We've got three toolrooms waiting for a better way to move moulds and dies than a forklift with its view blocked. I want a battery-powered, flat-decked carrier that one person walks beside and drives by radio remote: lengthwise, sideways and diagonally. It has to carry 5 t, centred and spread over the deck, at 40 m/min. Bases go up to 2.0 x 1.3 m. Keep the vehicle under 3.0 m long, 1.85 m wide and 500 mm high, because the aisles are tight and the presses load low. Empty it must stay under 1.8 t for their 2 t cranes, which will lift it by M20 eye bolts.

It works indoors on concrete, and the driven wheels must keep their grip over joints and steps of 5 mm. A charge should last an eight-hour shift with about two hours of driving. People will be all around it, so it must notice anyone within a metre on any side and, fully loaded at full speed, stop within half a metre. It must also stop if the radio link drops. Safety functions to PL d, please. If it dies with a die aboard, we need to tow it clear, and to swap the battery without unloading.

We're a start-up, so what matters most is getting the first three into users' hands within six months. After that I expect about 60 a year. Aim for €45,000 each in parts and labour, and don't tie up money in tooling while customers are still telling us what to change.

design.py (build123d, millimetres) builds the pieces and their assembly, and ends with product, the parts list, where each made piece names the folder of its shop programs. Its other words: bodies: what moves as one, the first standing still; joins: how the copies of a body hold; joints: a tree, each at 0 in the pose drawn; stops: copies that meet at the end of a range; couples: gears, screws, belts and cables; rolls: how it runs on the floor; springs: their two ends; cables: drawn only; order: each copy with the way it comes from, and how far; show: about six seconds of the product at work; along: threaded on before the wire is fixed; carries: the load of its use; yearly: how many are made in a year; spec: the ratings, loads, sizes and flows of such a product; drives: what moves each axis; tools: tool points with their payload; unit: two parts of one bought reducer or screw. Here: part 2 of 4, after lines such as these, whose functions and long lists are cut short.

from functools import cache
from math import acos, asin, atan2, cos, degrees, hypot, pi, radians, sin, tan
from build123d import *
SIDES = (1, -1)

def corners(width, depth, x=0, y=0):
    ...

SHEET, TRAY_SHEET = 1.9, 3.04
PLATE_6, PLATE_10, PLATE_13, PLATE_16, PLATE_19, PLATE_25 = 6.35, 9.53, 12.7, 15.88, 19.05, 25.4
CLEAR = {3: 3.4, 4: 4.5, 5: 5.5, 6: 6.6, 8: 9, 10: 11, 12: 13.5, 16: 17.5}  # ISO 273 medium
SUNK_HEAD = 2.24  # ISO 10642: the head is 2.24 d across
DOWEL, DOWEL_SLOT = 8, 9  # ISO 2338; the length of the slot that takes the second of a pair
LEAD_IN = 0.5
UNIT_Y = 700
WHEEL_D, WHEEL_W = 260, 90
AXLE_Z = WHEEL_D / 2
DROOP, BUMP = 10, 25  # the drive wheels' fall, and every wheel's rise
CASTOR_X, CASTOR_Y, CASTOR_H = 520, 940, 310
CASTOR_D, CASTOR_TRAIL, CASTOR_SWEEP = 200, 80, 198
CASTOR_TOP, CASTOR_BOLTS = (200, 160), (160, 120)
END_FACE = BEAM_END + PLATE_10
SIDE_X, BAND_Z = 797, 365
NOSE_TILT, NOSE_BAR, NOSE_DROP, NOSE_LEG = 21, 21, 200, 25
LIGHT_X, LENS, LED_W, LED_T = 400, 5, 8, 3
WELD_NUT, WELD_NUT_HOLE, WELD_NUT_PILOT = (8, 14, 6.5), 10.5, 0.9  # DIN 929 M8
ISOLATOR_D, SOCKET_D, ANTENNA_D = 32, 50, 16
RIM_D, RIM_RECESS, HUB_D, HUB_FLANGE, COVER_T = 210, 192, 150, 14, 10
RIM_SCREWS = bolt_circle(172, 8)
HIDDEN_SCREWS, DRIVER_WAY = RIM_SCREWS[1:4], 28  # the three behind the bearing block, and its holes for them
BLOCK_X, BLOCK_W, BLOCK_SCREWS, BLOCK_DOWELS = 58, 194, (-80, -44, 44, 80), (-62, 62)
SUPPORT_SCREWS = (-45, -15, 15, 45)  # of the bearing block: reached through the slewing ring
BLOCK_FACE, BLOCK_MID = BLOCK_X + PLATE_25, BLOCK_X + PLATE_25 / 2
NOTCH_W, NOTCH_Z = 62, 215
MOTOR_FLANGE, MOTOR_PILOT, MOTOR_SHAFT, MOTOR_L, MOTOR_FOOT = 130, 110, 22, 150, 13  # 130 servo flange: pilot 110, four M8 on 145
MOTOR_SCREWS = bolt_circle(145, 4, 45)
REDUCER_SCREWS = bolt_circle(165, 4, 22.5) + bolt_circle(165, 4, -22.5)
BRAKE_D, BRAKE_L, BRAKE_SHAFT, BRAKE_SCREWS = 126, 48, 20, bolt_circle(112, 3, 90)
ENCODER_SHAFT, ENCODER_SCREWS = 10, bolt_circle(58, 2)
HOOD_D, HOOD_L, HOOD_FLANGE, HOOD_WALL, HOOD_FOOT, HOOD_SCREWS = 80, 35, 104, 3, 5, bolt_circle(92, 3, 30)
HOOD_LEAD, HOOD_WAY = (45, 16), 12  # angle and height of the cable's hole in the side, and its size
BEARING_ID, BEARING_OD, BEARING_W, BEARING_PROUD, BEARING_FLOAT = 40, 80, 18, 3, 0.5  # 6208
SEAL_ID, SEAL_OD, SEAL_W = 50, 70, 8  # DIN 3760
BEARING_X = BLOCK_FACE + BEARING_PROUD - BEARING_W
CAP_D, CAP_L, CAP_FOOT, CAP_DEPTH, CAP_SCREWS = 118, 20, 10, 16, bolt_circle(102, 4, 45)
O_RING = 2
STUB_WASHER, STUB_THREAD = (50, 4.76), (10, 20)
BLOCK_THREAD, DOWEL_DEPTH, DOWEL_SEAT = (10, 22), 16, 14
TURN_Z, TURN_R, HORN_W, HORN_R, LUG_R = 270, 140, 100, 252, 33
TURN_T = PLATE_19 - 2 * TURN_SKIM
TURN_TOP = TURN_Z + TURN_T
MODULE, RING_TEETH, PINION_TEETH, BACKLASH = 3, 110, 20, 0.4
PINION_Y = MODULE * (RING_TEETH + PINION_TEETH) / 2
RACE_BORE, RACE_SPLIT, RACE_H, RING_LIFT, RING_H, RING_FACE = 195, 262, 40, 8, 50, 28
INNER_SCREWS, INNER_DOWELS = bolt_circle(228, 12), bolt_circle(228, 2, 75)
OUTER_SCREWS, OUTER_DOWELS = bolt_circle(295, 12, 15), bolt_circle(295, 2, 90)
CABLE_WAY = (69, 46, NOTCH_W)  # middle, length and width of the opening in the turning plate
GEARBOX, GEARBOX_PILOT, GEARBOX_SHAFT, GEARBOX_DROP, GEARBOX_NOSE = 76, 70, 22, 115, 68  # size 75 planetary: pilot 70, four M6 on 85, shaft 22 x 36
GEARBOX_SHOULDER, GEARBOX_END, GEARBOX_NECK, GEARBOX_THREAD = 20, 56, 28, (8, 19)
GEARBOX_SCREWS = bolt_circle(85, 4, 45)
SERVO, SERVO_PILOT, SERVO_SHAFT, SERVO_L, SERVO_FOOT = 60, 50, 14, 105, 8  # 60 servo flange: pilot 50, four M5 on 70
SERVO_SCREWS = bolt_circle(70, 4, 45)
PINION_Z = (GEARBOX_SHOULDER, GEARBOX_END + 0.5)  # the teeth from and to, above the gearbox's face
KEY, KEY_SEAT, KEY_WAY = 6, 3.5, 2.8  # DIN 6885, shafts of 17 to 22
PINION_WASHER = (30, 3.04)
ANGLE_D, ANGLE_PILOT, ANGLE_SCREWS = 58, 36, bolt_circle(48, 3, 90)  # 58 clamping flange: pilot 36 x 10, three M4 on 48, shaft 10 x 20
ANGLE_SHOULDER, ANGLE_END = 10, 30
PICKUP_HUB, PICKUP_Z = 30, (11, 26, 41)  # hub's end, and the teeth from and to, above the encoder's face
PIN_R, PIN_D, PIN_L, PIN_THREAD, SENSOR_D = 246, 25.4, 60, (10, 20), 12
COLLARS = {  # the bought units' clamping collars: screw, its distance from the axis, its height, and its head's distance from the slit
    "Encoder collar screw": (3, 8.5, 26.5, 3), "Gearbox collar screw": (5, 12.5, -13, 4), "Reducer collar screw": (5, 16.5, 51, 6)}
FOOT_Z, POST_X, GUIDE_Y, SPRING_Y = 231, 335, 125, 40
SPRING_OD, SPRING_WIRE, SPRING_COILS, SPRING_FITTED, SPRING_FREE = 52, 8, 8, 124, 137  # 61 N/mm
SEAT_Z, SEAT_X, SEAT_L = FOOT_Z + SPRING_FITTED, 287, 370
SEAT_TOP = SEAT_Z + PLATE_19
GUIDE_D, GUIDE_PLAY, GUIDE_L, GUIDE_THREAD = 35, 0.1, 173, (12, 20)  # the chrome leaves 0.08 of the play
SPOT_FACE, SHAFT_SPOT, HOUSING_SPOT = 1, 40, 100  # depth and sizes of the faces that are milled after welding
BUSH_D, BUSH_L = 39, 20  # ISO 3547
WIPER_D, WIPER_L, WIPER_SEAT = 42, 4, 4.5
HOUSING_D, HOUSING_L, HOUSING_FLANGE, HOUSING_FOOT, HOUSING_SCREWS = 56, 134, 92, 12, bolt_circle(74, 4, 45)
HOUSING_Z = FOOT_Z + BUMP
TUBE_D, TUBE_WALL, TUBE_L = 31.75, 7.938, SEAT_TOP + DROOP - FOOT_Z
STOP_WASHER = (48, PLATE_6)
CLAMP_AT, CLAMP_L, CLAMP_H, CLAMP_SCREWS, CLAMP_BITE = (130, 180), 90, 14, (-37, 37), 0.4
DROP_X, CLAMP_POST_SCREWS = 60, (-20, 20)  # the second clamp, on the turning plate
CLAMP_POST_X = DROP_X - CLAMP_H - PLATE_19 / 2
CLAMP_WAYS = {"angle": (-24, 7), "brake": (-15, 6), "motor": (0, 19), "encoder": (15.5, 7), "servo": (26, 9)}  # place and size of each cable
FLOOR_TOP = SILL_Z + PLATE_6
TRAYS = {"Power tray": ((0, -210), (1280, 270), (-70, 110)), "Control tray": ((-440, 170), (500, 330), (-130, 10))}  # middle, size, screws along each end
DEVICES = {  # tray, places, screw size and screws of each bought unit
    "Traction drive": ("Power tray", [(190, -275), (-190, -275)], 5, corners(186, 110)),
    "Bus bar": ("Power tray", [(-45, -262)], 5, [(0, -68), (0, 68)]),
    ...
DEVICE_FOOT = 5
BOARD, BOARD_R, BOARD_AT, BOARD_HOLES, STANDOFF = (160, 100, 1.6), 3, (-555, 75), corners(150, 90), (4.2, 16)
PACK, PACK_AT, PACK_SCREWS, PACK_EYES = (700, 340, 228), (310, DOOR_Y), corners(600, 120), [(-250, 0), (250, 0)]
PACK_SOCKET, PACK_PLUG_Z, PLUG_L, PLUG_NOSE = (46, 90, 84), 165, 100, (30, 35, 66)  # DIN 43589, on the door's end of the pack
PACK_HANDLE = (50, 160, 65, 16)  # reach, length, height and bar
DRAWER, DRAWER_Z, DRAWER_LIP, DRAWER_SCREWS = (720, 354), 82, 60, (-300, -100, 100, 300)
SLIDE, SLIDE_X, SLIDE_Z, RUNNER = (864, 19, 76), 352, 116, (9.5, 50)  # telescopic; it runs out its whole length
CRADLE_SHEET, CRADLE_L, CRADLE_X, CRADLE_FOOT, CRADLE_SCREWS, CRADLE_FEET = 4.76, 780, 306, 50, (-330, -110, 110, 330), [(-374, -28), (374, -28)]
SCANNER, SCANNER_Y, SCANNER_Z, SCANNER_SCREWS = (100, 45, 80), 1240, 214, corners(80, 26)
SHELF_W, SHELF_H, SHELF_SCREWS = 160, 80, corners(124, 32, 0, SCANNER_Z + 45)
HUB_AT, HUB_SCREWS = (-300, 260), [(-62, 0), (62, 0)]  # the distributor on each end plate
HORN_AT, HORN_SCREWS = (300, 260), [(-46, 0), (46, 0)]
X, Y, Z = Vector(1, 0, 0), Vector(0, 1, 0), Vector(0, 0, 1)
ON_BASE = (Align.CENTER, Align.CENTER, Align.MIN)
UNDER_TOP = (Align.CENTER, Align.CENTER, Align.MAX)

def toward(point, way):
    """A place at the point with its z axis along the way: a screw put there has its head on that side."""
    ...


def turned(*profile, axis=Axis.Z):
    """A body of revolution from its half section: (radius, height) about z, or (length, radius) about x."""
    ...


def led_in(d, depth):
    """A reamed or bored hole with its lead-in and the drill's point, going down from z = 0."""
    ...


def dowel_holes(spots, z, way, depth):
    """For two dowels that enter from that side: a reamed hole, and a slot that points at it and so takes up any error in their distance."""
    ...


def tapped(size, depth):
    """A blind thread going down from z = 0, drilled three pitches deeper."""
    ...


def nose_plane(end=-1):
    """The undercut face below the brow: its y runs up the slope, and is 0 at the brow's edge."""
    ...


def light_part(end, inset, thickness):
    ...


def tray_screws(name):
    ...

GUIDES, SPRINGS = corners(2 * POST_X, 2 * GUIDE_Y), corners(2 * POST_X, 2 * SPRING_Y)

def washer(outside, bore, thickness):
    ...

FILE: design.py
@cache
def make_guide_bush():
    r, bore = BUSH_D / 2, GUIDE_D / 2
    return turned((bore + 0.3, 0), (r - 0.4, 0), (r, 1.2), (r, BUSH_L - 1.2), (r - 0.4, BUSH_L), (bore + 0.3, BUSH_L), (bore, BUSH_L - 0.3), (bore, 0.3))


@cache
def make_wiper():
    """Its back is z = 0, and its lip points away from the bush."""
    r, lip = WIPER_D / 2, (GUIDE_D - GUIDE_PLAY) / 2
    return turned((lip + 0.6, 0), (r, 0), (r, WIPER_L), (r - 1, WIPER_L), (r - 1, 1.5), (lip + 1.6, 1.5), (lip + 0.8, WIPER_L), (lip, WIPER_L), (lip, WIPER_L - 1))


@cache
def make_spring():
    return washer(SPRING_OD, SPRING_OD - 2 * SPRING_WIRE, SPRING_FITTED)


@cache
def make_spacer_tube():
    return washer(TUBE_D, TUBE_D - 2 * TUBE_WALL, TUBE_L)


@cache
def make_stop_washer():
    return washer(STOP_WASHER[0], CLEAR[12], STOP_WASHER[1])


@cache
def make_stop_pin():
    with BuildPart() as pin:
        Cylinder(PIN_D / 2, PIN_L, align=UNDER_TOP)
        add(tapped(*PIN_THREAD), mode=Mode.SUBTRACT)
    return pin.part


@cache
def make_cable_clamp():
    """One of two like halves, lying flat, with the parting along the x axis; its notches are shallow, so that they grip the cables."""
    with BuildPart() as half:
        with BuildSketch():
            Rectangle(CLAMP_L, CLAMP_H, align=(Align.CENTER, Align.MAX))
            for x, d in CLAMP_WAYS.values():
                with Locations((x, CLAMP_BITE)):
                    Circle(d / 2, mode=Mode.SUBTRACT)
        extrude(amount=PLATE_19 / 2, both=True)
        with Locations(*[toward((x, 0, 0), Y) for x in CLAMP_SCREWS]):
            Hole(CLEAR[6] / 2)
    return half.part


@cache
def make_clamp_plate():
    with BuildPart() as plate:
        with BuildSketch():
            RectangleRounded(CLAMP_L, PLATE_19, 3)
            with Locations(*[(x, 0) for x in CLAMP_SCREWS]):
                Circle(CLEAR[6] / 2, mode=Mode.SUBTRACT)
        extrude(amount=TRAY_SHEET)
    return plate.part


@cache
def make_clamp_post():
    """Lies on the turning plate, and carries the clamp where the cables drop through it."""
    with BuildPart() as bar:
        Box(PLATE_19, CLAMP_L, PLATE_19)
        with Locations(*[(0, y) for y in CLAMP_POST_SCREWS], *[toward((0, y, 0), X) for y in CLAMP_SCREWS]):
            Hole(CLEAR[6] / 2)
    return bar.part


@cache
def make_clamp_bar():
    with BuildPart() as bar:
        Box(PLATE_10, CLAMP_L, PLATE_19)
        with Locations(*[toward((0, y, 0), X) for y in CLAMP_SCREWS]):
            Hole(6 / 2)  # M6
    return bar.part


# ================================================================ steering
def gear_outline(teeth):
    """Involute teeth of 20 degrees, each thinned by half the backlash; one of them lies on the x axis."""
    pitch = MODULE * teeth / 2
    base, root, tip = pitch * cos(radians(20)), pitch - 1.25 * MODULE, pitch + MODULE
    start = max(base, root)

    def flank(r, middle, way):
        pressure = acos(min(base / r, 1))
        half = (pi * MODULE - BACKLASH) / (4 * pitch) + tan(radians(20)) - radians(20) - tan(pressure) + pressure
        return Vector(r * cos(middle + way * half), r * sin(middle + way * half))

    edges = []
    for k in range(teeth):
        middle, following = (2 * pi * n / teeth for n in (k, k + 1))
        for way in SIDES:
            edges.append(Edge.make_spline([flank(start + (tip - start) * (n / 4) ** 1.5, middle, way) for n in range(5)]))
            if root < base:
                edges.append(Edge.make_line(flank(root, middle, way), flank(base, middle, way)))
        edges.append(Edge.make_three_point_arc(flank(tip, middle, -1), flank(tip, middle, 0), flank(tip, middle, 1)))
        edges.append(Edge.make_three_point_arc(flank(root, middle, 1), flank(root, (middle + following) / 2, 0), flank(root, following, -1)))
    return Face(Wire(edges))


def key_outline(length):
    with BuildSketch() as outline:
        SlotOverall(length, KEY, rotation=90)
    return outline.sketch


def key_place(shaft, z):
    """The floor of a key seat on the +x side of a shaft along z."""
    return Location(Plane(origin=(shaft / 2 - KEY_SEAT, 0, z), x_dir=Y, z_dir=X))


def keyed_bore(shaft):
    with BuildSketch() as bore:
        Circle(shaft / 2)
        Rectangle(shaft / 2 + KEY_WAY, KEY, align=(Align.MIN, Align.CENTER))
    return bore.sketch


def collar_place(name):
    """The seat of a clamping collar's screw; the slit lies on the -x side, away from any key, and the head faces the floor."""
    _, offset, z, seat = COLLARS[name]
    return toward((-offset, -seat, z), -Y)


def slit_collar(hub, name, low, top):
    size, _, _, seat = COLLARS[name]
    with BuildPart() as collar:
        add(hub)
        with Locations((0, 0, low)):
            Box(50, 1, top - low, align=(Align.MAX, Align.CENTER, Align.MIN), mode=Mode.SUBTRACT)
        with Locations(collar_place(name)):
            Cylinder(0.9 * size, 30, align=ON_BASE, mode=Mode.SUBTRACT)
            Cylinder(CLEAR[size] / 2, seat, align=UNDER_TOP, mode=Mode.SUBTRACT)
            Cylinder(size / 2, 30, align=UNDER_TOP, mode=Mode.SUBTRACT)
    return collar.part


@cache
def make_key(length):
    with BuildPart() as key:
        extrude(key_outline(length), amount=KEY)
    return key.part


BLOCK_FIXINGS, BLOCK_PINS = [(BLOCK_MID, y) for y in BLOCK_SCREWS], [(BLOCK_MID, y) for y in BLOCK_DOWELS]
SUPPORT_FIXINGS, CLAMP_POST_FIXINGS = [(-BLOCK_MID, y) for y in SUPPORT_SCREWS], [(CLAMP_POST_X, y) for y in CLAMP_POST_SCREWS]
PILOTS = [((0, PINION_Y), GEARBOX_PILOT), ((0, -PINION_Y), ANGLE_PILOT)]
GEARBOX_FIXINGS, ANGLE_FIXINGS = [(x, PINION_Y + y) for x, y in GEARBOX_SCREWS], [(x, y - PINION_Y) for x, y in ANGLE_SCREWS]


def turning_plate_outline():
    with BuildSketch() as outline:
        Rectangle(HORN_W, HORN_R, align=(Align.CENTER, Align.MIN))
        Circle(HORN_R, mode=Mode.INTERSECT)
        Circle(TURN_R)
        with Locations((0, -PINION_Y / 2)):
            SlotCenterToCenter(PINION_Y, 2 * LUG_R, rotation=90)
        fillet([v for v in outline.vertices() if abs(hypot(v.X, v.Y) - TURN_R) < 0.1 and abs(v.X) < HORN_W], 40)
        with Locations((CABLE_WAY[0], 0)):
            RectangleRounded(*CABLE_WAY[1:], 8, mode=Mode.SUBTRACT)
    return outline.sketch


@cache
def make_turning_plate():
    """Its top is z = 0; both faces are ground. The horn over the gearbox trips the limit switches and meets the stop pins."""
    with BuildPart() as plate:
        extrude(turning_plate_outline(), amount=TURN_T, dir=-Z)
        for spots, d in ((GEARBOX_FIXINGS, CLEAR[6]), (ANGLE_FIXINGS, CLEAR[4]), (SUPPORT_FIXINGS, CLEAR[10]), (INNER_SCREWS, 10), (CLAMP_POST_FIXINGS, 6)):
            with Locations(*spots):
                Hole(d / 2)
        for (x, y), d in PILOTS:
            with Locations(toward((x, y, -TURN_T), -Z)):
                add(led_in(d, TURN_T), mode=Mode.SUBTRACT)
        add(dowel_holes(BLOCK_PINS, -TURN_T, -Z, TURN_T), mode=Mode.SUBTRACT)
        add(dowel_holes(INNER_DOWELS, 0, Z, TURN_T), mode=Mode.SUBTRACT)
        with Locations(*BLOCK_FIXINGS):
            CounterSinkHole(CLEAR[10] / 2, SUNK_HEAD * 10 / 2, counter_sink_angle=90)
    return plate.part


RACE_SEAT, RACE_THREAD = RACE_H - 11, 22


@cache
def make_inner_race():
    bore, r, ball = RACE_BORE / 2, RACE_SPLIT / 2 - 0.1, (RING_LIFT + RACE_H) / 2
    with BuildPart() as race:
        add(turned((bore, 0), (r, 0), (r, ball - 6), (r + 6, ball), (r, ball + 6), (r, RACE_H), (bore, RACE_H)))
        with Locations(*[(x, y, RACE_H) for x, y in INNER_SCREWS]):
            CounterBoreHole(CLEAR[10] / 2, 17.5 / 2, RACE_H - RACE_SEAT)
        with Locations(*INNER_DOWELS):
            Hole(DOWEL / 2, DOWEL_SEAT)
    return race.part


@cache
def make_outer_race():
    r, ball, collar = RACE_SPLIT / 2, (RING_LIFT + RACE_H) / 2, MODULE * (RING_TEETH - 4) / 2
    with BuildPart() as race:
        add(turned((r, RING_LIFT), (collar, RING_LIFT), (collar, RING_H), (r, RING_H), (r, ball + 6), (r + 6.1, ball), (r, ball - 6)))
        for spots, d, depth in ((OUTER_SCREWS, 10, RACE_THREAD), (OUTER_DOWELS, DOWEL, DOWEL_SEAT)):
            with Locations(*[(x, y, RING_H) for x, y in spots]):
                Hole(d / 2, depth)
        teeth = Face(gear_outline(RING_TEETH).outer_wire(), [Wire.make_circle(collar - 1)])
        extrude(Pos(0, 0, RING_LIFT) * teeth, amount=RING_FACE, dir=Z)
    return race.part


@cache
def make_steering_pinion():
    low, top = PINION_Z
    with BuildPart() as pinion:
        extrude(Pos(0, 0, low) * gear_outline(PINION_TEETH), amount=top - low, dir=Z)
        extrude(keyed_bore(GEARBOX_SHAFT), amount=top, mode=Mode.SUBTRACT)
        add(turned((0, low), (GEARBOX_SHAFT / 2 + LEAD_IN, low), (0, low + GEARBOX_SHAFT / 2 + LEAD_IN)), mode=Mode.SUBTRACT)
    return pinion.part


@cache
def make_pinion_washer():
    return washer(PINION_WASHER[0], CLEAR[GEARBOX_THREAD[0]], PINION_WASHER[1])


PICKUP_SCREW_Z, FLAT = (TURN_T + PICKUP_Z[1]) / 2, ENCODER_SHAFT / 2 - 0.5


@cache
def make_encoder_pinion():
    """Its hub reaches down into the turning plate to the encoder's shaft."""
    hub, low, top = PICKUP_Z
    with BuildPart() as pinion:
        extrude(Pos(0, 0, low) * gear_outline(PINION_TEETH), amount=top - low, dir=Z)
        with Locations((0, 0, hub)):
            Cylinder(PICKUP_HUB / 2, low - hub, align=ON_BASE)
        with Locations(toward((0, 0, hub), -Z)):
            add(led_in(ENCODER_SHAFT, top - hub), mode=Mode.SUBTRACT)
        with Locations(toward((0, 0, PICKUP_SCREW_Z), X)):
            Cylinder(5 / 2, PICKUP_HUB, align=ON_BASE, mode=Mode.SUBTRACT)  # M5
    return pinion.part


PINION_KEY_Z, INPUT_D, INPUT_COLLAR = (GEARBOX_SHOULDER + GEARBOX_END) / 2, 24, 38
SERVO_FACE = Location(Plane(origin=(GEARBOX_NOSE, 0, -GEARBOX_DROP), x_dir=Y, z_dir=X))


@cache
def make_gearbox_case():
    with BuildPart() as case:
        Cylinder((GEARBOX_PILOT - 0.02) / 2, GEARBOX_SHOULDER - 1, align=ON_BASE)
        Box(GEARBOX + 2, GEARBOX + 2, 20, align=UNDER_TOP)
        Cylinder(GEARBOX / 2, GEARBOX_DROP, align=UNDER_TOP)
        with Locations((0, 0, -GEARBOX_DROP)):
            Box(GEARBOX + 2, GEARBOX + 2, GEARBOX)
        with Locations(SERVO_FACE):
            Box(SERVO, SERVO, GEARBOX_NOSE, align=UNDER_TOP)
            Hole(SERVO_PILOT / 2, 4)
            Hole(INPUT_D / 2 + 0.1, GEARBOX_NOSE + 16)
            Hole(INPUT_COLLAR / 2 + 1.5, 22)
            with Locations(collar_place("Gearbox collar screw")):  # the key's way in
                Cylinder(9 / 2, SERVO, align=ON_BASE, mode=Mode.SUBTRACT)
            with Locations(*SERVO_SCREWS):
                Hole(5 / 2, 14)
        Hole(GEARBOX_NECK / 2 + 0.1, GEARBOX_DROP)
        with Locations(*GEARBOX_SCREWS):
            Hole(6 / 2, 16)
    return case.part


@cache
def make_gearbox_output():
    r, neck, low, end, (size, depth) = GEARBOX_SHAFT / 2, GEARBOX_NECK / 2, 5 - GEARBOX_DROP, GEARBOX_END, GEARBOX_THREAD
    with BuildPart() as shaft:
        add(turned((0, low), (4.5, low), (neck, low + neck - 4.5), (neck, GEARBOX_SHOULDER), (r, GEARBOX_SHOULDER), (r, end - 1), (r - 1, end), (size / 2, end), (size / 2, end - depth), (0, end - depth)))
        with Locations(key_place(GEARBOX_SHAFT, PINION_KEY_Z)):
            add(make_key(32), mode=Mode.SUBTRACT)
    return shaft.part


@cache
def make_gearbox_input():
    """About the servo's axis, from its flange."""
    r, tip = INPUT_D / 2, 5 - GEARBOX_NOSE
    shaft = turned((0, tip), (4.5, tip), (r, tip + 7.5), (r, -20), (INPUT_COLLAR / 2, -20), (INPUT_COLLAR / 2, -6), (SERVO_SHAFT / 2, -6), (SERVO_SHAFT / 2, -32), (0, -32))
    return slit_collar(shaft, "Gearbox collar screw", -30, 0)


def motor_case(size, length, foot, pilot, screws, screw, journal, core):
    """A square servo motor behind its flange, with its corners cut back for the screws."""
    with BuildPart() as case:
        with BuildSketch() as flange:
            Rectangle(size, size)
            chamfer(flange.vertices(), size / 20)
            with Locations(*screws):
                Circle(CLEAR[screw] / 2, mode=Mode.SUBTRACT)
        extrude(amount=foot)
        with BuildSketch():
            Rectangle(size, size)
            Rectangle(size - 2, size - 2, rotation=45, mode=Mode.INTERSECT)
        extrude(amount=length)
        Cylinder((pilot - 0.02) / 2, 3, align=UNDER_TOP)
        Hole((journal + 0.2) / 2)
        with Locations((0, 0, length / 2)):
            Cylinder(core / 2 + 0.5, length * 0.6 + 2, mode=Mode.SUBTRACT)
    return case.part


SERVO_PLUG = (-11, SERVO / 2 + 9, 80)


@cache
def make_steering_motor():
    with BuildPart() as motor:
        add(motor_case(SERVO, SERVO_L, SERVO_FOOT, SERVO_PILOT, SERVO_SCREWS, 5, 15, 30))
        with Locations((0, *SERVO_PLUG[1:])):
            Box(-2 * SERVO_PLUG[0], 18, 22)
        with Locations((0, 0, SERVO_L)):
            Cylinder(SERVO / 2 - 4, 12, align=ON_BASE)
    return motor.part


@cache
def make_steering_rotor():
    r = SERVO_SHAFT / 2
    return turned((0, -30), (r - 0.5, -30), (r, -29.5), (r, -3), (7.5, -3), (7.5, SERVO_L * 0.2), (15, SERVO_L * 0.2), (15, SERVO_L * 0.8), (7.5, SERVO_L * 0.8), (7.5, SERVO_L - 2), (0, SERVO_L - 2))


ANGLE_PLUG = (ANGLE_D / 2 + 14, 0, -32)


@cache
def make_angle_encoder():
    with BuildPart() as encoder:
        Cylinder(ANGLE_D / 2, 46, align=UNDER_TOP)
        Cylinder((ANGLE_PILOT - 0.02) / 2, ANGLE_SHOULDER, align=ON_BASE)
        with Locations(toward(ANGLE_PLUG, X)):
            Cylinder(7, 20, align=UNDER_TOP)
        Hole(12.2 / 2, 25)
        with Locations(*ANGLE_SCREWS):
            Hole(4 / 2, 10)
    return encoder.part


@cache
def make_angle_shaft():
    r = ENCODER_SHAFT / 2
    with BuildPart() as shaft:
        add(turned((0, -24.9), (6, -24.9), (6, ANGLE_SHOULDER), (r, ANGLE_SHOULDER), (r, ANGLE_END - LEAD_IN), (r - LEAD_IN, ANGLE_END), (0, ANGLE_END)))
        with Locations((FLAT, 0, ANGLE_END)):
            Box(2, ENCODER_SHAFT, 15, align=(Align.MIN, Align.CENTER, Align.MAX), mode=Mode.SUBTRACT)
    return shaft.part


SENSOR_Z, SENSOR_L = TURN_TOP + 2, 78


@cache
def make_limit_switch():
    return turned((0, 0), (SENSOR_D / 2, 0), (SENSOR_D / 2, SENSOR_L - 6), (4, SENSOR_L - 6), (4, SENSOR_L), (0, SENSOR_L))


# ================================================================ traction (z runs along the axle, y is up)
def block_top(part, screws, dowels=()):
    """Threads and dowel holes in a support block's top face."""
    with BuildPart() as block:
        add(part)
        for x, hole in [(x, tapped(*BLOCK_THREAD)) for x in screws] + [(x, led_in(DOWEL, DOWEL_DEPTH)) for x in dowels]:
            with Locations(toward((x, TURN_Z - AXLE_Z, PLATE_25 / 2), Y)):
                add(hole, mode=Mode.SUBTRACT)
    return block.part


def motor_block_outline():
    top = TURN_Z - AXLE_Z
    with BuildSketch() as outline:
        Circle(BLOCK_W / 2)
        Rectangle(BLOCK_W, top, align=(Align.CENTER, Align.MIN))
        with Locations((0, NOTCH_Z - AXLE_Z)):
            RectangleRounded(NOTCH_W, top, 10, align=(Align.CENTER, Align.MIN), mode=Mode.SUBTRACT)
    return outline.sketch


def bearing_block_outline():
    top, r = TURN_Z - AXLE_Z, CAP_D / 2 + 6
    knee = Vector(BLOCK_W / 2, top - 45)
    a = atan2(knee.Y, knee.X) - acos(r / knee.length)
    with BuildSketch() as outline:
        Circle(r)
        Polygon((r * cos(a), r * sin(a)), (knee.X, knee.Y), (knee.X, top), (-knee.X, top), (-knee.X, knee.Y), (-r * cos(a), r * sin(a)), align=None)
    return outline.sketch


@cache
def make_motor_block():
    """One bore pilots both the reducer and the motor; the cables come down through the notch."""
    with BuildPart() as block:
        extrude(motor_block_outline(), amount=PLATE_25, dir=Z)
        with Locations(toward((0, 0, PLATE_25), Z), toward((0, 0, 0), -Z)):
            add(led_in(MOTOR_PILOT, PLATE_25 / 2), mode=Mode.SUBTRACT)
        with Locations(*REDUCER_SCREWS):
            Hole(CLEAR[10] / 2)
        with Locations(*MOTOR_SCREWS):
            Hole(8 / 2)  # M8
    return block_top(block.part, BLOCK_SCREWS, BLOCK_DOWELS)


@cache
def make_bearing_block():
    """Has no dowels: it finds its place on the bearing, 0.5 either way, before its screws are tightened.
    It goes on and comes off with the wheel cover, whose upper screws pass through it; the wheel then slides from the hub.
    The reducer alone locates the wheel along the axle: the bearing's outer ring floats in its seat."""
    with BuildPart() as block:
        extrude(bearing_block_outline(), amount=PLATE_25, dir=Z)
        with Locations(toward((0, 0, 0), -Z)):
            add(led_in(SEAL_OD, PLATE_25), mode=Mode.SUBTRACT)
        with Locations((0, 0, PLATE_25)):
            CounterSinkHole(BEARING_OD / 2, BEARING_OD / 2 + LEAD_IN, BEARING_W - BEARING_PROUD + BEARING_FLOAT, counter_sink_angle=90)
        with Locations(*CAP_SCREWS):
            Hole(6 / 2)  # M6
        with Locations(*HIDDEN_SCREWS):
            Hole(DRIVER_WAY / 2)
    return block_top(block.part, SUPPORT_SCREWS)


@cache
def make_wheel_rim():
    half, r, recess, bore, seat = WHEEL_W / 2, RIM_D / 2, RIM_RECESS / 2, HUB_D / 2, COVER_T - WHEEL_W / 2
    with BuildPart() as rim:
        add(turned((recess + 1, -half), (r, -half), (r, half), (recess + 1, half), (recess, half - 1), (recess, HUB_FLANGE), (bore + 1, HUB_FLANGE),
                   (bore, HUB_FLANGE - 1), (bore, seat), (recess, seat), (recess, 1 - half)))
        with Locations(*RIM_SCREWS):
            Hole(CLEAR[8] / 2)
    return rim.part


@cache
def make_tyre():
    with BuildPart() as tyre:
        Cylinder(WHEEL_D / 2, WHEEL_W)
        fillet(tyre.edges().filter_by(GeomType.CIRCLE), 6)
        Hole(RIM_D / 2)
    return tyre.part


STUB_END = BEARING_X + BEARING_W - 0.5


@cache
def make_wheel_cover():
    """Closes the rim and carries the stub for the second bearing; z points away from the wheel."""
    r, face, seal, seat = (RIM_RECESS - 0.06) / 2, WHEEL_W / 2, SEAL_ID / 2, (BEARING_ID + 0.02) / 2
    with BuildPart() as cover:
        add(turned((0, face - COVER_T), (r - 1, face - COVER_T), (r, face - COVER_T + 1), (r, face), (seal + 4, face), (seal, face + 4), (seal, BEARING_X - 1.5), (seal - LEAD_IN, BEARING_X),
                   (seat, BEARING_X), (seat, STUB_END - 1), (seat - 1, STUB_END), (0, STUB_END)))
        with Locations((0, 0, STUB_END)):
            add(tapped(*STUB_THREAD), mode=Mode.SUBTRACT)
        with Locations(*RIM_SCREWS):
            Hole(CLEAR[8] / 2)
    return cover.part


@cache
def make_stub_washer():
    return washer(STUB_WASHER[0], CLEAR[10], STUB_WASHER[1])


@cache
def make_bearing_cap():
    """Centres on the bearing's outer ring and leaves it room to float; the O-ring lies in the step at its mouth."""
    ring, gland, squeezed = (BEARING_OD + 0.06) / 2, BEARING_OD / 2 + 1.4 * O_RING, 0.75 * O_RING
    with BuildPart() as cap:
        add(turned((gland, 0), (CAP_D / 2, 0), (CAP_D / 2, CAP_FOOT), (43, CAP_FOOT), (43, CAP_L - 2), (41, CAP_L), (0, CAP_L), (0, CAP_DEPTH), (SEAL_OD / 2, CAP_DEPTH),
                   (SEAL_OD / 2, BEARING_PROUD + BEARING_FLOAT), (ring, BEARING_PROUD + BEARING_FLOAT), (ring, squeezed), (gland, squeezed)))
        with Locations(*CAP_SCREWS):
            Hole(CLEAR[6] / 2)
    return cap.part


@cache
def make_o_ring():
    with BuildPart() as ring:
        Torus((BEARING_OD + O_RING) / 2, O_RING / 2)
    return ring.part


@cache
def make_bearing_inner():
    return washer(52, BEARING_ID, BEARING_W)


@cache
def make_bearing_outer():
    r = BEARING_OD / 2
    return turned((26.05, 1), (34.5, 1), (34.5, 0), (r, 0), (r, BEARING_W), (34.5, BEARING_W), (34.5, BEARING_W - 1), (26.05, BEARING_W - 1))


@cache
def make_lip_seal():
    r, bore = SEAL_OD / 2, SEAL_ID / 2
    return turned((bore + 1, 0), (r, 0), (r, SEAL_W), (r - 2, SEAL_W), (r - 2, 2), (bore + 3, 2), (bore + 3, SEAL_W - 1), (bore, SEAL_W - 1), (bore, SEAL_W - 3))


SPINDLE_D, SPINDLE_END, HUB_FACE = 90, -15, 31
MOTOR_KEY_Z, BRAKE_KEY_Z = -32, MOTOR_L + 14


@cache
def make_reducer_spindle():
    r, pilot = SPINDLE_D / 2, (MOTOR_PILOT - 0.02) / 2
    with BuildPart() as spindle:
        add(turned((12.1, SPINDLE_END), (r, SPINDLE_END), (r, HUB_FACE + 1), (92, HUB_FACE + 1), (92, BLOCK_X), (pilot, BLOCK_X), (pilot, BLOCK_X + 11), (pilot - 1, BLOCK_X + 12),
                   (27, BLOCK_X + 12), (27, 24), (12.1, 24)))
        with Locations(*[(x, y, BLOCK_X) for x, y in REDUCER_SCREWS]):
            Hole(10 / 2, 20)
        with Locations(collar_place("Reducer collar screw")):  # the key's way in
            Cylinder(9 / 2, 100, align=ON_BASE, mode=Mode.SUBTRACT)
    return spindle.part


@cache
def make_reducer_hub():
    r, bore, end = (HUB_D - 0.04) / 2, SPINDLE_D / 2 + 0.1, COVER_T + 3 - WHEEL_W / 2
    with BuildPart() as hub:
        add(turned((0, end), (r - 2, end), (r, end + 2), (r, HUB_FLANGE), (94, HUB_FLANGE), (94, HUB_FACE), (bore, HUB_FACE), (bore, SPINDLE_END - 0.5), (0, SPINDLE_END - 0.5)))
        with Locations(*RIM_SCREWS):
            Hole(8 / 2)
    return hub.part


@cache
def make_reducer_sun():
    with BuildPart() as sun:
        add(turned((0, SPINDLE_END + 0.5), (12, SPINDLE_END + 0.5), (12, 25), (24, 25), (24, BLOCK_X + 12), (0, BLOCK_X + 12)))
        with BuildSketch(Plane.XY.offset(BLOCK_FACE - 52)):
            add(keyed_bore(MOTOR_SHAFT))
        extrude(amount=52, mode=Mode.SUBTRACT)
    return slit_collar(sun.part, "Reducer collar screw", BLOCK_FACE - 50, BLOCK_FACE)


MOTOR_PLUG = (0, MOTOR_FLANGE / 2 + 18, 60)

@cache
def make_traction_motor():
    with BuildPart() as motor:
        add(motor_case(MOTOR_FLANGE, MOTOR_L, MOTOR_FOOT, MOTOR_PILOT, MOTOR_SCREWS, 8, 25, 70))
        with Locations(*[(s * MOTOR_FLANGE / 2, y, MOTOR_L / 2 + 5) for s in SIDES for y in (-18, -6, 6, 18)]):
            Box(10, 5, MOTOR_L - 50, mode=Mode.SUBTRACT)
        with Locations((0, MOTOR_PLUG[1] - 1, 105)):
            Box(52, 34, 62)
        with Locations(MOTOR_PLUG):
            Cylinder(13, 16, align=ON_BASE)
        with Locations(*[(x, y, MOTOR_L) for x, y in BRAKE_SCREWS]):
            Hole(6 / 2, 15)
    return motor.part


@cache
def make_traction_rotor():
    r, brake, end = MOTOR_SHAFT / 2, MOTOR_L + BRAKE_L, MOTOR_L + BRAKE_L + 30
    with BuildPart() as rotor:
        add(turned((0, -50), (r - 1, -50), (r, -49), (r, -4), (12.5, -4), (12.5, MOTOR_L * 0.2), (35, MOTOR_L * 0.2), (35, MOTOR_L * 0.8), (12.5, MOTOR_L * 0.8), (12.5, MOTOR_L + 2),
                   (BRAKE_SHAFT / 2, MOTOR_L + 2), (BRAKE_SHAFT / 2, brake - 4), (ENCODER_SHAFT / 2, brake - 4), (ENCODER_SHAFT / 2, end), (0, end)))
        for shaft, z, length in ((MOTOR_SHAFT, MOTOR_KEY_Z, 32), (BRAKE_SHAFT, BRAKE_KEY_Z, 18)):
            with Locations(key_place(shaft, z)):
                add(make_key(length), mode=Mode.SUBTRACT)
    return rotor.part


BRAKE_SEAT, BRAKE_PLUG = BRAKE_L - 8, (-52, 52, 14)


@cache
def make_brake():
    with BuildPart() as brake:
        add(turned((18, 0), (BRAKE_D / 2, 0), (BRAKE_D / 2, BRAKE_L), (11, BRAKE_L), (11, 28), (18, 28), (18, 14.2), (48, 14.2), (48, 5.8), (18, 5.8)))
        with Locations(Location(BRAKE_PLUG, (0, 0, 45))):
            Box(16, 26, 24, align=ON_BASE)
        with Locations(toward((BRAKE_D / 2 - 2, 0, 26), X)):  # hand release
            Cylinder(5, 45, align=ON_BASE)
        with Locations(*[(x, y, BRAKE_L) for x, y in BRAKE_SCREWS]):
            CounterBoreHole(CLEAR[6] / 2, 11 / 2, BRAKE_L - BRAKE_SEAT)
        for spots, size in ((HOOD_SCREWS, 4), (ENCODER_SCREWS, 3)):
            with Locations(*[(x, y, BRAKE_L) for x, y in spots]):
                Hole(size / 2, 10)
    return brake.part


@cache
def make_brake_disc():
    with BuildPart() as disc:
        add(turned((0, 2), (17, 2), (17, 6), (47, 6), (47, 14), (17, 14), (17, 26), (0, 26)))
        extrude(keyed_bore(BRAKE_SHAFT), amount=BRAKE_L, mode=Mode.SUBTRACT)
    return disc.part


ENCODER_D, ENCODER_L, ENCODER_EAR = 48, 22, 2


@cache
def make_motor_encoder():
    with BuildPart() as encoder:
        with BuildSketch():
            SlotOverall(68, 12)
            with Locations(*ENCODER_SCREWS):
                Circle(CLEAR[3] / 2, mode=Mode.SUBTRACT)
        extrude(amount=ENCODER_EAR)
        Cylinder(ENCODER_D / 2, ENCODER_L, align=ON_BASE)
        Hole(16.2 / 2)
    return encoder.part


@cache
def make_encoder_hub():
    r = ENCODER_SHAFT / 2
    return slit_collar(turned((r, 0), (8, 0), (8, 23), (14, 23), (14, 30), (r, 30)), "Encoder collar screw", 18, 30)


HOOD_EXIT = Rot(0, 0, HOOD_LEAD[0]) * toward((0, 0, HOOD_LEAD[1]), X)
HOOD_GRIP = HOOD_WALL + 0.8  # the grommet's groove takes in the wall's curve


@cache
def make_encoder_hood():
    """The cable leaves through its side, and so stays inside the circle that the hood sweeps."""
    r = HOOD_D / 2
    with BuildPart() as hood:
        add(turned((r - HOOD_WALL, 0), (HOOD_FLANGE / 2, 0), (HOOD_FLANGE / 2, HOOD_FOOT), (r, HOOD_FOOT), (r, HOOD_L - 2), (r - 2, HOOD_L), (0, HOOD_L), (0, HOOD_L - HOOD_WALL), (r - HOOD_WALL, HOOD_L - HOOD_WALL)))
        with Locations(*HOOD_SCREWS):
            Hole(CLEAR[4] / 2)
        with Locations(HOOD_EXIT):
            Cylinder(HOOD_WAY / 2, HOOD_D, align=ON_BASE, mode=Mode.SUBTRACT)
    return hood.part


# ================================================================ bought castors (origin on the floor under the swivel)
CASTOR_PLATE, CASTOR_LEG, CASTOR_W, CASTOR_CORE, CASTOR_AXLE, CASTOR_RACE, CASTOR_CROWN = 14, 16, 60, 168, 35, 130, 3
CASTOR_HEAD, CASTOR_CHEEK = 258, (42, 12)  # the swivel head's underside; each cheek's distance from the middle and its thickness
ARM_PIVOT, ARM_PIN, ARM_HUB, ARM_STOP, ARM_STOP_R = (-46, 112), 24, 40, 16, 50
BUFFER_Y, BUFFER_Z, BUFFER_D, BUFFER_L, BUFFER_WALL = -105, 215, 70, 80, 15
ARM_L = hypot(CASTOR_TRAIL - ARM_PIVOT[0], CASTOR_D / 2 - ARM_PIVOT[1])
ARM_SWING = round(degrees(asin((CASTOR_D / 2 + BUMP - ARM_PIVOT[1]) / ARM_L) - asin((CASTOR_D / 2 - ARM_PIVOT[1]) / ARM_L)), 1)


@cache
def make_castor_plate():
    low, r = CASTOR_H - CASTOR_PLATE, CASTOR_RACE / 2
    with BuildPart() as plate:
        with BuildSketch(Plane.XY.offset(low)):
            RectangleRounded(*CASTOR_TOP, 16)
            with Locations(*corners(*CASTOR_BOLTS)):
                Circle(CLEAR[12] / 2, mode=Mode.SUBTRACT)
        extrude(amount=CASTOR_PLATE)
        add(turned((0, low), (r, low), (r, low - 12), (25, low - 12), (25, low - 24), (32, low - 24), (32, low - 30), (0, low - 30)))
    return plate.part


@cache
def make_castor_fork():
    """The swivel head with its two cheeks, the spring's abutment, the arm's pivot and its stop pin."""
    top, r, (y, z), (inner, cheek), back = CASTOR_H - CASTOR_PLATE - 12.05, CASTOR_RACE / 2, ARM_PIVOT, CASTOR_CHEEK, BUFFER_Y - BUFFER_WALL
    low, roof = BUFFER_Z - BUFFER_D / 2 - 8, CASTOR_HEAD + 6
    with BuildPart() as fork:
        with BuildSketch(Plane.YZ):
            Polygon((back, roof), (back, low), (y - ARM_HUB / 4, z - ARM_HUB / 4), (y + ARM_HUB / 2, z), (y + ARM_HUB / 2, low), (30, roof), align=None)
            with Locations(ARM_PIVOT):
                Circle(ARM_HUB / 2)
        extrude(amount=inner + cheek, both=True)
        with Locations((0, BUFFER_Y, CASTOR_HEAD)):
            Box(2 * inner, CASTOR_D, CASTOR_HEAD, align=(Align.CENTER, Align.MIN, Align.MAX), mode=Mode.SUBTRACT)
        with BuildSketch(Plane.YZ):
            with Locations(ARM_PIVOT):
                Circle(ARM_PIN / 2)
            with Locations((y, z + ARM_STOP_R)):
                Circle(ARM_STOP / 2)
        extrude(amount=inner, both=True)
        add(turned((0, CASTOR_HEAD), (r, CASTOR_HEAD), (r, top), (25.05, top), (25.05, top - 11.9), (32.1, top - 11.9), (32.1, top - 18.1), (0, top - 18.1)))
    return fork.part


@cache
def make_castor_arm():
    """A bell crank between the two wheels: as they rise it presses the spring, and the ends of its slot are the stops."""
    (y, z), axle, face, boss = ARM_PIVOT, CASTOR_D / 2, BUFFER_Y + BUFFER_L, 32
    neck = BUFFER_Z - BUFFER_D / 2 - 4
    with BuildPart() as arm:
        with BuildSketch(Plane.YZ):
            Polygon((y, z - ARM_HUB / 2), (CASTOR_TRAIL, axle - boss), (CASTOR_TRAIL, axle + boss), (face + 10, BUFFER_Z + 10), (face, BUFFER_Z + 10), (face, neck),
                    (y - ARM_HUB / 2, neck), (y - ARM_HUB / 2, z), align=None)
            with Locations((CASTOR_TRAIL, axle)):
                Circle(boss)
                Circle(CASTOR_AXLE / 2 + 0.05, mode=Mode.SUBTRACT)
            with BuildLine(mode=Mode.PRIVATE):
                way = CenterArc(ARM_PIVOT, ARM_STOP_R, 90, -ARM_SWING)
            SlotArc(way, ARM_STOP + 0.04, mode=Mode.SUBTRACT)
        extrude(amount=CASTOR_LEG / 2, both=True)
        with Locations(toward((0, face, BUFFER_Z), Y)):
            Cylinder(BUFFER_D / 2, 10, align=ON_BASE)
        with Locations(toward((0, y, z), X)):
            Cylinder(ARM_HUB / 2, 2 * CASTOR_CHEEK[0] - 0.2)
            Hole(ARM_PIN / 2 + 0.05)
    return arm.part


@cache
def make_castor_spring():
    return washer(BUFFER_D, 20, BUFFER_L)


@cache
def make_castor_wheels():
    """Both cores with their axle, about z."""
    a, r = CASTOR_LEG / 2 + 2, CASTOR_CORE / 2
    b = a + CASTOR_W
    half = [(CASTOR_AXLE / 2, a - 1.9), (30, a - 1.9), (30, a + 14), (r - 12, a + 16), (r - 10, a), (r, a), (r, b), (r - 10, b), (r - 12, b - 16), (34, b - 14), (32, b), (0, b)]
    return turned(*half, *[(x, -z) for x, z in reversed(half)])


@cache
def make_castor_tyre():
    """Crowned, so that it swivels easily."""
    r, core, half = CASTOR_D / 2, CASTOR_CORE / 2, CASTOR_W / 2
    with BuildPart() as tyre:
        with BuildSketch(Plane.XZ):
            with BuildLine():
                tread = ThreePointArc((r - CASTOR_CROWN, -half), (r, 0), (r - CASTOR_CROWN, half))
                Polyline(tread @ 1, (core, half), (core, -half), tread @ 0)
            make_face()
        revolve(axis=Axis.Z)
    return tyre.part


# ================================================================ electrics
def bent_strip(line, thickness, length):
    """Sheet bent along a centre line given in y and z, one thickness inside each bend, and so long in x."""
    with BuildPart() as strip:
        with BuildSketch(Plane.YZ):
            with BuildLine():
                FilletPolyline(*line, radius=1.5 * thickness)
            trace(line_width=thickness)
        extrude(amount=length / 2, both=True)
    return strip.part


def device_screws(name):
    _, places, _, screws = DEVICES[name]
    return [(x + u, y + v) for x, y in places for u, v in screws]


def tray(name, extra=()):
    """A flat plate, wired on the bench, that lies on the floor and passes its heat to it; its top is z = 0."""
    (mx, my), size, _ = TRAYS[name]
    with BuildPart() as plate:
        with BuildSketch():
            RectangleRounded(*size, 8)
        extrude(amount=-PLATE_6)
        with Locations(*tray_screws(name)):
            Hole(CLEAR[6] / 2)
        for spots, d in [(device_screws(device), size) for device, (on, _, size, _) in DEVICES.items() if on == name] + list(extra):
            with Locations(*[(x - mx, y - my) for x, y in spots]):
                Hole(d / 2)
    return plate.part


BOARD_FIXINGS = [(BOARD_AT[0] + x, BOARD_AT[1] + y) for x, y in BOARD_HOLES]
BOARD_Z = FLOOR_TOP + STANDOFF[1]


@cache
def make_power_tray():
    return tray("Power tray")


@cache
def make_control_tray():
    return tray("Control tray", [(BOARD_FIXINGS, STANDOFF[0])])


@cache
def make_controller_board():
    with BuildPart() as board:
        with BuildSketch():
            RectangleRounded(*BOARD[:2], BOARD_R)
            with Locations(*BOARD_HOLES):
                Circle(3.2 / 2, mode=Mode.SUBTRACT)
        extrude(amount=BOARD[2])
    return board.part


@cache
def make_battery_tray():
    """Its underside is z = 0. It hangs between two telescopic slides, which carry the pack clear of the side, to where a hoist takes it."""
    edge, mid = (DRAWER[1] - TRAY_SHEET) / 2, TRAY_SHEET / 2
    with BuildPart() as drawer:
        add(bent_strip([(-edge, DRAWER_LIP), (-edge, mid), (edge, mid), (edge, DRAWER_LIP)], TRAY_SHEET, DRAWER[0]))
        with Locations(*PACK_SCREWS):
            Hole(CLEAR[8] / 2)
        with Locations(*[toward((x, 0, SLIDE_Z - DRAWER_Z), Y) for x in DRAWER_SCREWS]):
            Hole(CLEAR[6] / 2)
    return drawer.part


SLIDE_HOLES, RUNNER_HOLES = [(CRADLE_X + x - SLIDE_X, 0) for x in CRADLE_SCREWS], [(PACK_AT[0] + x - SLIDE_X, 0) for x in DRAWER_SCREWS]


@cache
def make_battery_slide():
    """Lies flat, on its back."""
    length, depth, height = SLIDE
    with BuildPart() as slide:
        Box(length, height, depth - 1, align=ON_BASE)
        with Locations((0, 0, depth - RUNNER[0] - 0.1)):
            Box(length, RUNNER[1] + 0.2, depth, align=ON_BASE, mode=Mode.SUBTRACT)
        with Locations(*SLIDE_HOLES):
            Hole(6 / 2)
    return slide.part


@cache
def make_slide_runner():
    """The slide's inner member, with the lever that frees it from its locks."""
    length, depth, _ = SLIDE
    with BuildPart() as runner:
        with Locations((0, 0, depth)):
            Box(length, RUNNER[1], RUNNER[0], align=UNDER_TOP)
        with Locations((length / 2 - 20, 0, depth)):
            Box(36, 16, 12, align=ON_BASE)
        with Locations(*RUNNER_HOLES):
            Hole(6 / 2)
    return runner.part


@cache
def make_slide_bracket():
    """Its underside is z = 0, and the face that takes the slide y = 0."""
    mid = CRADLE_SHEET / 2
    with BuildPart() as bracket:
        add(bent_strip([(-CRADLE_FOOT, mid), (mid, mid), (mid, SLIDE_Z + SLIDE[2] / 2 - FLOOR_TOP)], CRADLE_SHEET, CRADLE_L))
        with Locations(*CRADLE_FEET):
            Hole(CLEAR[8] / 2)
        with Locations(*[toward((x, 0, SLIDE_Z - FLOOR_TOP), Y) for x in CRADLE_SCREWS]):
            Hole(CLEAR[6] / 2)
    return bracket.part


@cache
def make_scanner_bracket():
    """Its back is y = 0 and its shelf's top z = 0."""
    mid, reach = TRAY_SHEET / 2, SCANNER_Y - END_FACE
    with BuildPart() as bracket:
        add(bent_strip([(mid, SHELF_H), (mid, -mid), (reach + SCANNER[1] / 2, -mid)], TRAY_SHEET, SHELF_W))
        with Locations(*[(x, reach + y, 0) for x, y in SCANNER_SCREWS]):
            Hole(CLEAR[5] / 2, TRAY_SHEET)
        with Locations(*[toward((x, 0, z - SCANNER_Z), Y) for x, z in SHELF_SCREWS]):
            Hole(CLEAR[6] / 2, TRAY_SHEET)
    return bracket.part


# The bought units: foot and body (length, width, height), and their terminals and sockets (x, y, diameter), which stand 12 high.
UNIT_SIZES = {
    "Traction drive": ((200, 130), (170, 124, 62), {"motor": (-60, -10, 24), "plus": (40, 15, 16), "minus": (70, -30, 16), "encoder": (-46, 40, 12), "brake": (-74, 40, 12), "release": (68, 21, 10), "bus in": (0, 48, 14), "bus out": (0, -48, 14)}),
    "Bus bar": ((40, 150), (30, 116, 28), {k: (0, 20 * k - 50, 14) for k in range(6)}),
    "Drive fuse block": ((84, 150), (76, 116, 34), {"in": (0, 44, 16), "traction 0": (24, -10, 14), "traction 1": (0, -44, 14), "steering 0": (-26, 22, 10), "steering 1": (-26, 2, 10)}),
    "Service fuse block": ((130, 70), (100, 66, 34), {"in": (-36, -14, 16), "through": (36, -14, 16), "converter": (12, 20, 10), "charge": (-8, -20, 14)}),
    "Buffer battery": ((190, 80), (155, 76, 100), {"24 V": (-50, 24, 12), "out": (-20, 24, 12)}),
    "Main fuse": ((140, 44), (106, 40, 40), {"in": (38, 0, 16), "out": (-38, 0, 16)}),
    "Contactor": ((40, 92), (62, 60, 62), {"in": (-20, 0, 16), "out": (20, 0, 16), "coil": (0, 20, 10), "tap in": (-20, -18, 8), "tap out": (20, -18, 8)}),
    "Precharge resistor": ((30, 92), (28, 60, 24), {"in": (0, 22, 6), "out": (0, -22, 6)}),
    "Converter": ((170, 95), (140, 90, 42), {"plus": (-55, 20, 10), "minus": (-55, -20, 10), "24 V": (55, 20, 14)}),
    "Steering drive": ((140, 90), (112, 86, 45), {"servo": (42, -25, 16), "angle": (42, 25, 14), "plus": (10, -28, 10), "minus": (-10, -28, 10), "bus in": (-42, 25, 14), "bus out": (-42, -25, 14)}),
    "Safety controller": ((220, 60), (190, 90, 75), {
        **{key: (19 * k - 76, -30, 12) for k, key in enumerate(("scanner 2", "stop 2", "release", "pilot", "coil 2", "coil 0", "coil 1", "scanner 3", "stop 3"))},
        "radio": (-76, 10, 12), "in": (-52, 0, 14), "bus": (-28, -10, 14), "out": (-9, 0, 14),
        "scanner 0": (-76, 34, 12), "stop 0": (-52, 24, 12), "stop 1": (52, 24, 12), "scanner 1": (76, 34, 12)}),
    "Radio receiver": ((158, 60), (128, 85, 45), {"bus": (40, -20, 14), "stop": (30, 10, 12), "aerial": (-45, 20, 10)}),
    "Terminal block": ((150, 35), (120, 46, 42), {k: (16 * k - 48, 0, 10) for k in range(7)}),
}
POST = 12


def bought_box(foot, body, screws, size, posts):
    with BuildPart() as unit:
        with BuildSketch():
            RectangleRounded(*foot, 4)
            with Locations(*screws):
                Circle(CLEAR[size] / 2, mode=Mode.SUBTRACT)
        extrude(amount=DEVICE_FOOT)
        with BuildSketch():
            RectangleRounded(*body[:2], 6)
        extrude(amount=body[2])
        for x, y, d in posts:
            with Locations((x, y, body[2])):
                Cylinder(d / 2, POST, align=ON_BASE)
    return unit.part


@cache
def make_device(name):
    foot, body, posts = UNIT_SIZES[name]
    return bought_box(foot, body, DEVICES[name][3], DEVICES[name][2], posts.values())


HUB_PORTS, HUB_H, HORN_H = {"trunk": -45, "left light": -27, "edge": -9, "horn": 9, "scanner": 27, "right light": 45}, 18, 30


@cache
def make_distributor():
    return bought_box((138, 40), (106, 36, HUB_H), HUB_SCREWS, 5, [(x, 0, 12) for x in HUB_PORTS.values()])


@cache
def make_horn():
    return bought_box((106, 30), (72, 72, HORN_H), HORN_SCREWS, 5, [(0, 0, 56)])


PLUG_AT = Pos((PACK[0] + PACK_SOCKET[0]) / 2, -PACK_SOCKET[1] / 2, PACK_PLUG_Z)  # the socket's mouth
PLUG_LEADS = {"plus": 26, "bus": 0, "minus": -26}


def plug_nose():
    """Keyed by one cut corner; it points along y."""
    with BuildPart() as nose:
        with BuildSketch(Plane.XZ) as outline:
            Rectangle(PLUG_NOSE[0], PLUG_NOSE[2])
            chamfer(outline.vertices().sort_by_distance((PLUG_NOSE[0], PLUG_NOSE[2], 0))[0], 8)
        extrude(amount=-PLUG_NOSE[1])
    return nose.part


def bow_handle(reach, length, bar):
    """Stands out along x from the plane x = 0, and is so long in y."""
    with BuildPart() as handle:
        with Locations(*[toward((0, s * length / 2, 0), X) for s in SIDES]):
            Cylinder(bar / 2 - 1, reach, align=ON_BASE)
        with Locations(toward((reach, 0, 0), Y)):
            Cylinder(bar / 2, length + bar)
    return handle.part


@cache
def make_battery():
    """Its socket and its handle are on the door's end; two M10 threads in the lid take eye bolts."""
    (length, width, height), (reach, span, level, bar) = PACK, PACK_HANDLE
    with BuildPart() as pack:
        Box(length, width, height, align=ON_BASE)
        fillet(pack.edges().filter_by(Axis.Z), 8)
        with Locations((0, 0, height)):  # the lid's recess
            Box(length - 50, width - 50, 3, align=UNDER_TOP, mode=Mode.SUBTRACT)
        with Locations(PLUG_AT):
            Box(*PACK_SOCKET, align=(Align.CENTER, Align.MIN, Align.CENTER))
            add(plug_nose(), mode=Mode.SUBTRACT)
        with Locations((length / 2, 0, level)):
            add(bow_handle(reach, span, bar))
        with Locations(*PACK_SCREWS):
            Hole(8 / 2, 16)
        with Locations(*[(x, y, height) for x, y in PACK_EYES]):
            Hole(10 / 2, 23)
    return pack.part


@cache
def make_battery_plug():
    """Pulled by its handle and laid beside the drawer before that is drawn out."""
    with BuildPart() as plug:
        Box(PACK_SOCKET[0] - 4, PLUG_L, PACK_SOCKET[2], align=(Align.CENTER, Align.MAX, Align.CENTER))
        fillet(plug.edges().filter_by(Axis.Y), 6)
        add(plug_nose())
        with Locations(Location((PACK_SOCKET[0] / 2 - 2, -PLUG_L / 2, 0), (90, 0, 0))):
            add(bow_handle(36, 58, 12))
    return plug.part


@cache
def make_scanner():
    with BuildPart() as scanner:
        with BuildSketch():
            RectangleRounded(*SCANNER[:2], 6)
        extrude(amount=SCANNER[2])
        fillet(scanner.edges().group_by(Axis.Z)[-1], 4)
        with Locations(*SCANNER_SCREWS):
            Hole(5 / 2, 12)
    return scanner.part


@cache
def make_corner_leds():
    return light_part(-1, (NOSE_BAR - LED_W) / 2, LED_T)


@cache
def make_tail_leds():
    return light_part(1, (NOSE_BAR - LED_W) / 2, LED_T)


BUTTON_BACK, ISOLATOR_BACK, SOCKET_BACK, ANTENNA_BACK = 45, 60, 60, 16


@cache
def make_stop_button():
    """The panel's outer face is z = 0, as for the fittings below."""
    with BuildPart() as button:
        add(turned((0, -BUTTON_BACK), (10, -BUTTON_BACK), (10, -14), (11, -14), (11, 0), (14.5, 0), (14.5, 2), (10, 2), (10, 6), (14.5, 6), (14.5, 11), (0, 11)))
        fillet(button.edges().sort_by(Axis.Z)[-1], 3)
    return button.part


@cache
def make_release_switch():
    with BuildPart() as switch:
        add(turned((0, -BUTTON_BACK), (10, -BUTTON_BACK), (10, -14), (11, -14), (11, 0), (14.5, 0), (14.5, 4), (9, 7), (0, 7)))
        with Locations((0, 0, 7)):  # the key's slot
            Box(2, 9, 12, align=UNDER_TOP, mode=Mode.SUBTRACT)
    return switch.part


@cache
def make_pendant_socket():
    """Takes the lead of the hold-to-run button, without which the key can't lift the brakes."""
    return turned((0, -BUTTON_BACK), (10, -BUTTON_BACK), (10, -14), (11, -14), (11, 0), (14.5, 0), (14.5, 4), (12, 8), (0, 8))


@cache
def make_isolator():
    with BuildPart() as isolator:
        with Locations((0, 0, -SHEET)):
            Box(68, 68, ISOLATOR_BACK - SHEET, align=UNDER_TOP)
            Cylinder(ISOLATOR_D / 2, SHEET + 8, align=ON_BASE)
        Box(8, 28, 18, align=ON_BASE)
    return isolator.part


@cache
def make_charge_socket():
    r = SOCKET_D / 2
    return turned((0, -SOCKET_BACK), (r - 3, -SOCKET_BACK), (r - 3, -16), (r, -16), (r, 0), (r + 8, 0), (r + 8, 6), (r + 4, 10), (0, 10))


@cache
def make_antenna():
    r = ANTENNA_D / 2
    return turned((0, -ANTENNA_BACK), (r, -ANTENNA_BACK), (r, 0), (25, 0), (24, 5), (21, 8), (0, 8))


@cache
def make_grommet(hole, wall):
    """The wall's middle is z = 0."""
    r, lip = hole / 2, 1.5 if hole < 20 else 2.5 if hole < 40 else 4
    return turned((r - lip, -wall / 2 - 2), (r + lip, -wall / 2 - 2), (r + lip, -wall / 2), (r, -wall / 2), (r, wall / 2), (r + lip, wall / 2), (r + lip, wall / 2 + 2), (r - lip, wall / 2 + 2))


# ================================================================ standard parts
def screw(d, length, head, key, top, socket):
    with BuildPart() as body:
        add(turned((0, -length), (0.4 * d, -length), (d / 2, 0.1 * d - length), *head, (0, top)))
        with BuildSketch(Plane.XY.offset(top)):
            RegularPolygon(key / 2, 6, major_radius=False)
        extrude(amount=-socket, mode=Mode.SUBTRACT)
    return body.part


@cache
def make_screw(standard, d, length):
    if standard == "ISO4762":
        r, key = {3: (2.75, 2.5), 4: (3.5, 3), 5: (4.25, 4), 6: (5, 5), 8: (6.5, 6), 10: (8, 8), 12: (9, 10)}[d]
        return screw(d, length, [(d / 2, 0), (r, 0), (r, 0.9 * d), (r - 0.08 * d, d)], key, d, 0.55 * d)
    key = {4: 2.5, 5: 3, 6: 4, 8: 5, 10: 6, 12: 8}[d]
    if standard == "ISO7380":
        r, k = {4: 3.8, 5: 4.75, 6: 5.25, 8: 7, 10: 8.75}[d], 0.55 * d
        return screw(d, length, [(d / 2, 0), (r, 0), (r, 0.15 * k), (0.8 * r, 0.6 * k), (0.45 * r, k)], key, k, 0.35 * d)
    if standard == "ISO10642":
        r = SUNK_HEAD * d / 2
        return screw(d, length, [(d / 2, d / 2 - r), (r, 0)], key, 0, 0.35 * d)
    return screw(d, length, [(d / 2, 0)], d / 2, 0, 0.45 * d)  # ISO 4026


@cache
def make_nut(d, across, height):
    with BuildPart() as nut:
        with BuildSketch():
            RegularPolygon(across / 2, 6, major_radius=False)
            Circle(d / 2, mode=Mode.SUBTRACT)
        extrude(amount=height)
    return nut.part


@cache
def make_weld_nut():
    with BuildPart() as nut:
        add(make_nut(*WELD_NUT))
        with Locations((0, 0, -WELD_NUT_PILOT)):
            add(washer(WELD_NUT_HOLE - 0.1, WELD_NUT[0], WELD_NUT_PILOT))
    return nut.part


@cache
def make_dowel():
    r = DOWEL / 2
    return turned((0, 0), (r - 0.8, 0), (r, 0.8), (r, 23.2), (r - 0.8, 24), (0, 24))


@cache
def make_standoff():
    return washer(STANDOFF[0], 3, STANDOFF[1])


# ================================================================ where each copy stands
HERE, HALF_TURN, FLIP = Location(), Rot(0, 0, 180), Rot(0, 180, 0)
ENDS = (HERE, HALF_TURN)  # front, rear
UNITS = {"front": Pos(0, -UNIT_Y, 0), "rear": HALF_TURN * Pos(0, -UNIT_Y, 0)}
CASTORS = {f"{end} {side}": Pos(x, y, 0) for end, y in (("front", -CASTOR_Y), ("rear", CASTOR_Y)) for side, x in (("right", CASTOR_X), ("left", -CASTOR_X))}
AXLE = Location(Plane(origin=Z * AXLE_Z, x_dir=Y, z_dir=X))
STUB = HALF_TURN * AXLE
MOTOR = AXLE * Pos(0, 0, BLOCK_FACE)
BRAKE = MOTOR * Pos(0, 0, MOTOR_L)
HOOD = BRAKE * Pos(0, 0, BRAKE_L)
GEAR, PICKUP = Pos(0, PINION_Y, TURN_Z), Pos(0, -PINION_Y, TURN_Z)
CASTOR_AXIS = toward((0, CASTOR_TRAIL, CASTOR_D / 2), X)
NOSE = Location(nose_plane())
DROP_Z = TURN_TOP + PLATE_19 / 2


def spread(spots, z, base=HERE, down=False):
    return [base * Pos(x, y, z) * (FLIP if down else HERE) for x, y in spots]


def on_side(side, y, z, out=0):
    return toward((side * (SIDE_X + out), y, z), X * side)


def on_end_plate(end, x, z):
    return Location(Plane(origin=(x, end * END_FACE, z), x_dir=X, z_dir=Y * end))


def light_pair(end, z, thickness):
    return [end * NOSE * Pos(0, 0, z), end * NOSE * Pos(0, 0, z + thickness) * FLIP]


UNIT_BODIES = {  # in one drive unit
    "frame": {
        "Spring seat": [turn * Pos(POST_X, 0, SEAT_Z) for turn in ENDS],
        "Guide housing": spread(GUIDES, SEAT_Z + SPOT_FACE),
        "Lower bush": spread(GUIDES, HOUSING_Z + WIPER_SEAT + LEAD_IN),
        "Upper bush": spread(GUIDES, HOUSING_Z + HOUSING_L - WIPER_SEAT - LEAD_IN, down=True),
        "Lower wiper": spread(GUIDES, HOUSING_Z + WIPER_SEAT, down=True),
        "Upper wiper": spread(GUIDES, HOUSING_Z + HOUSING_L - WIPER_SEAT),
        "Housing screw": [at for x, y in GUIDES for at in spread(HOUSING_SCREWS, SEAT_TOP, Pos(x, y, 0))],
    },
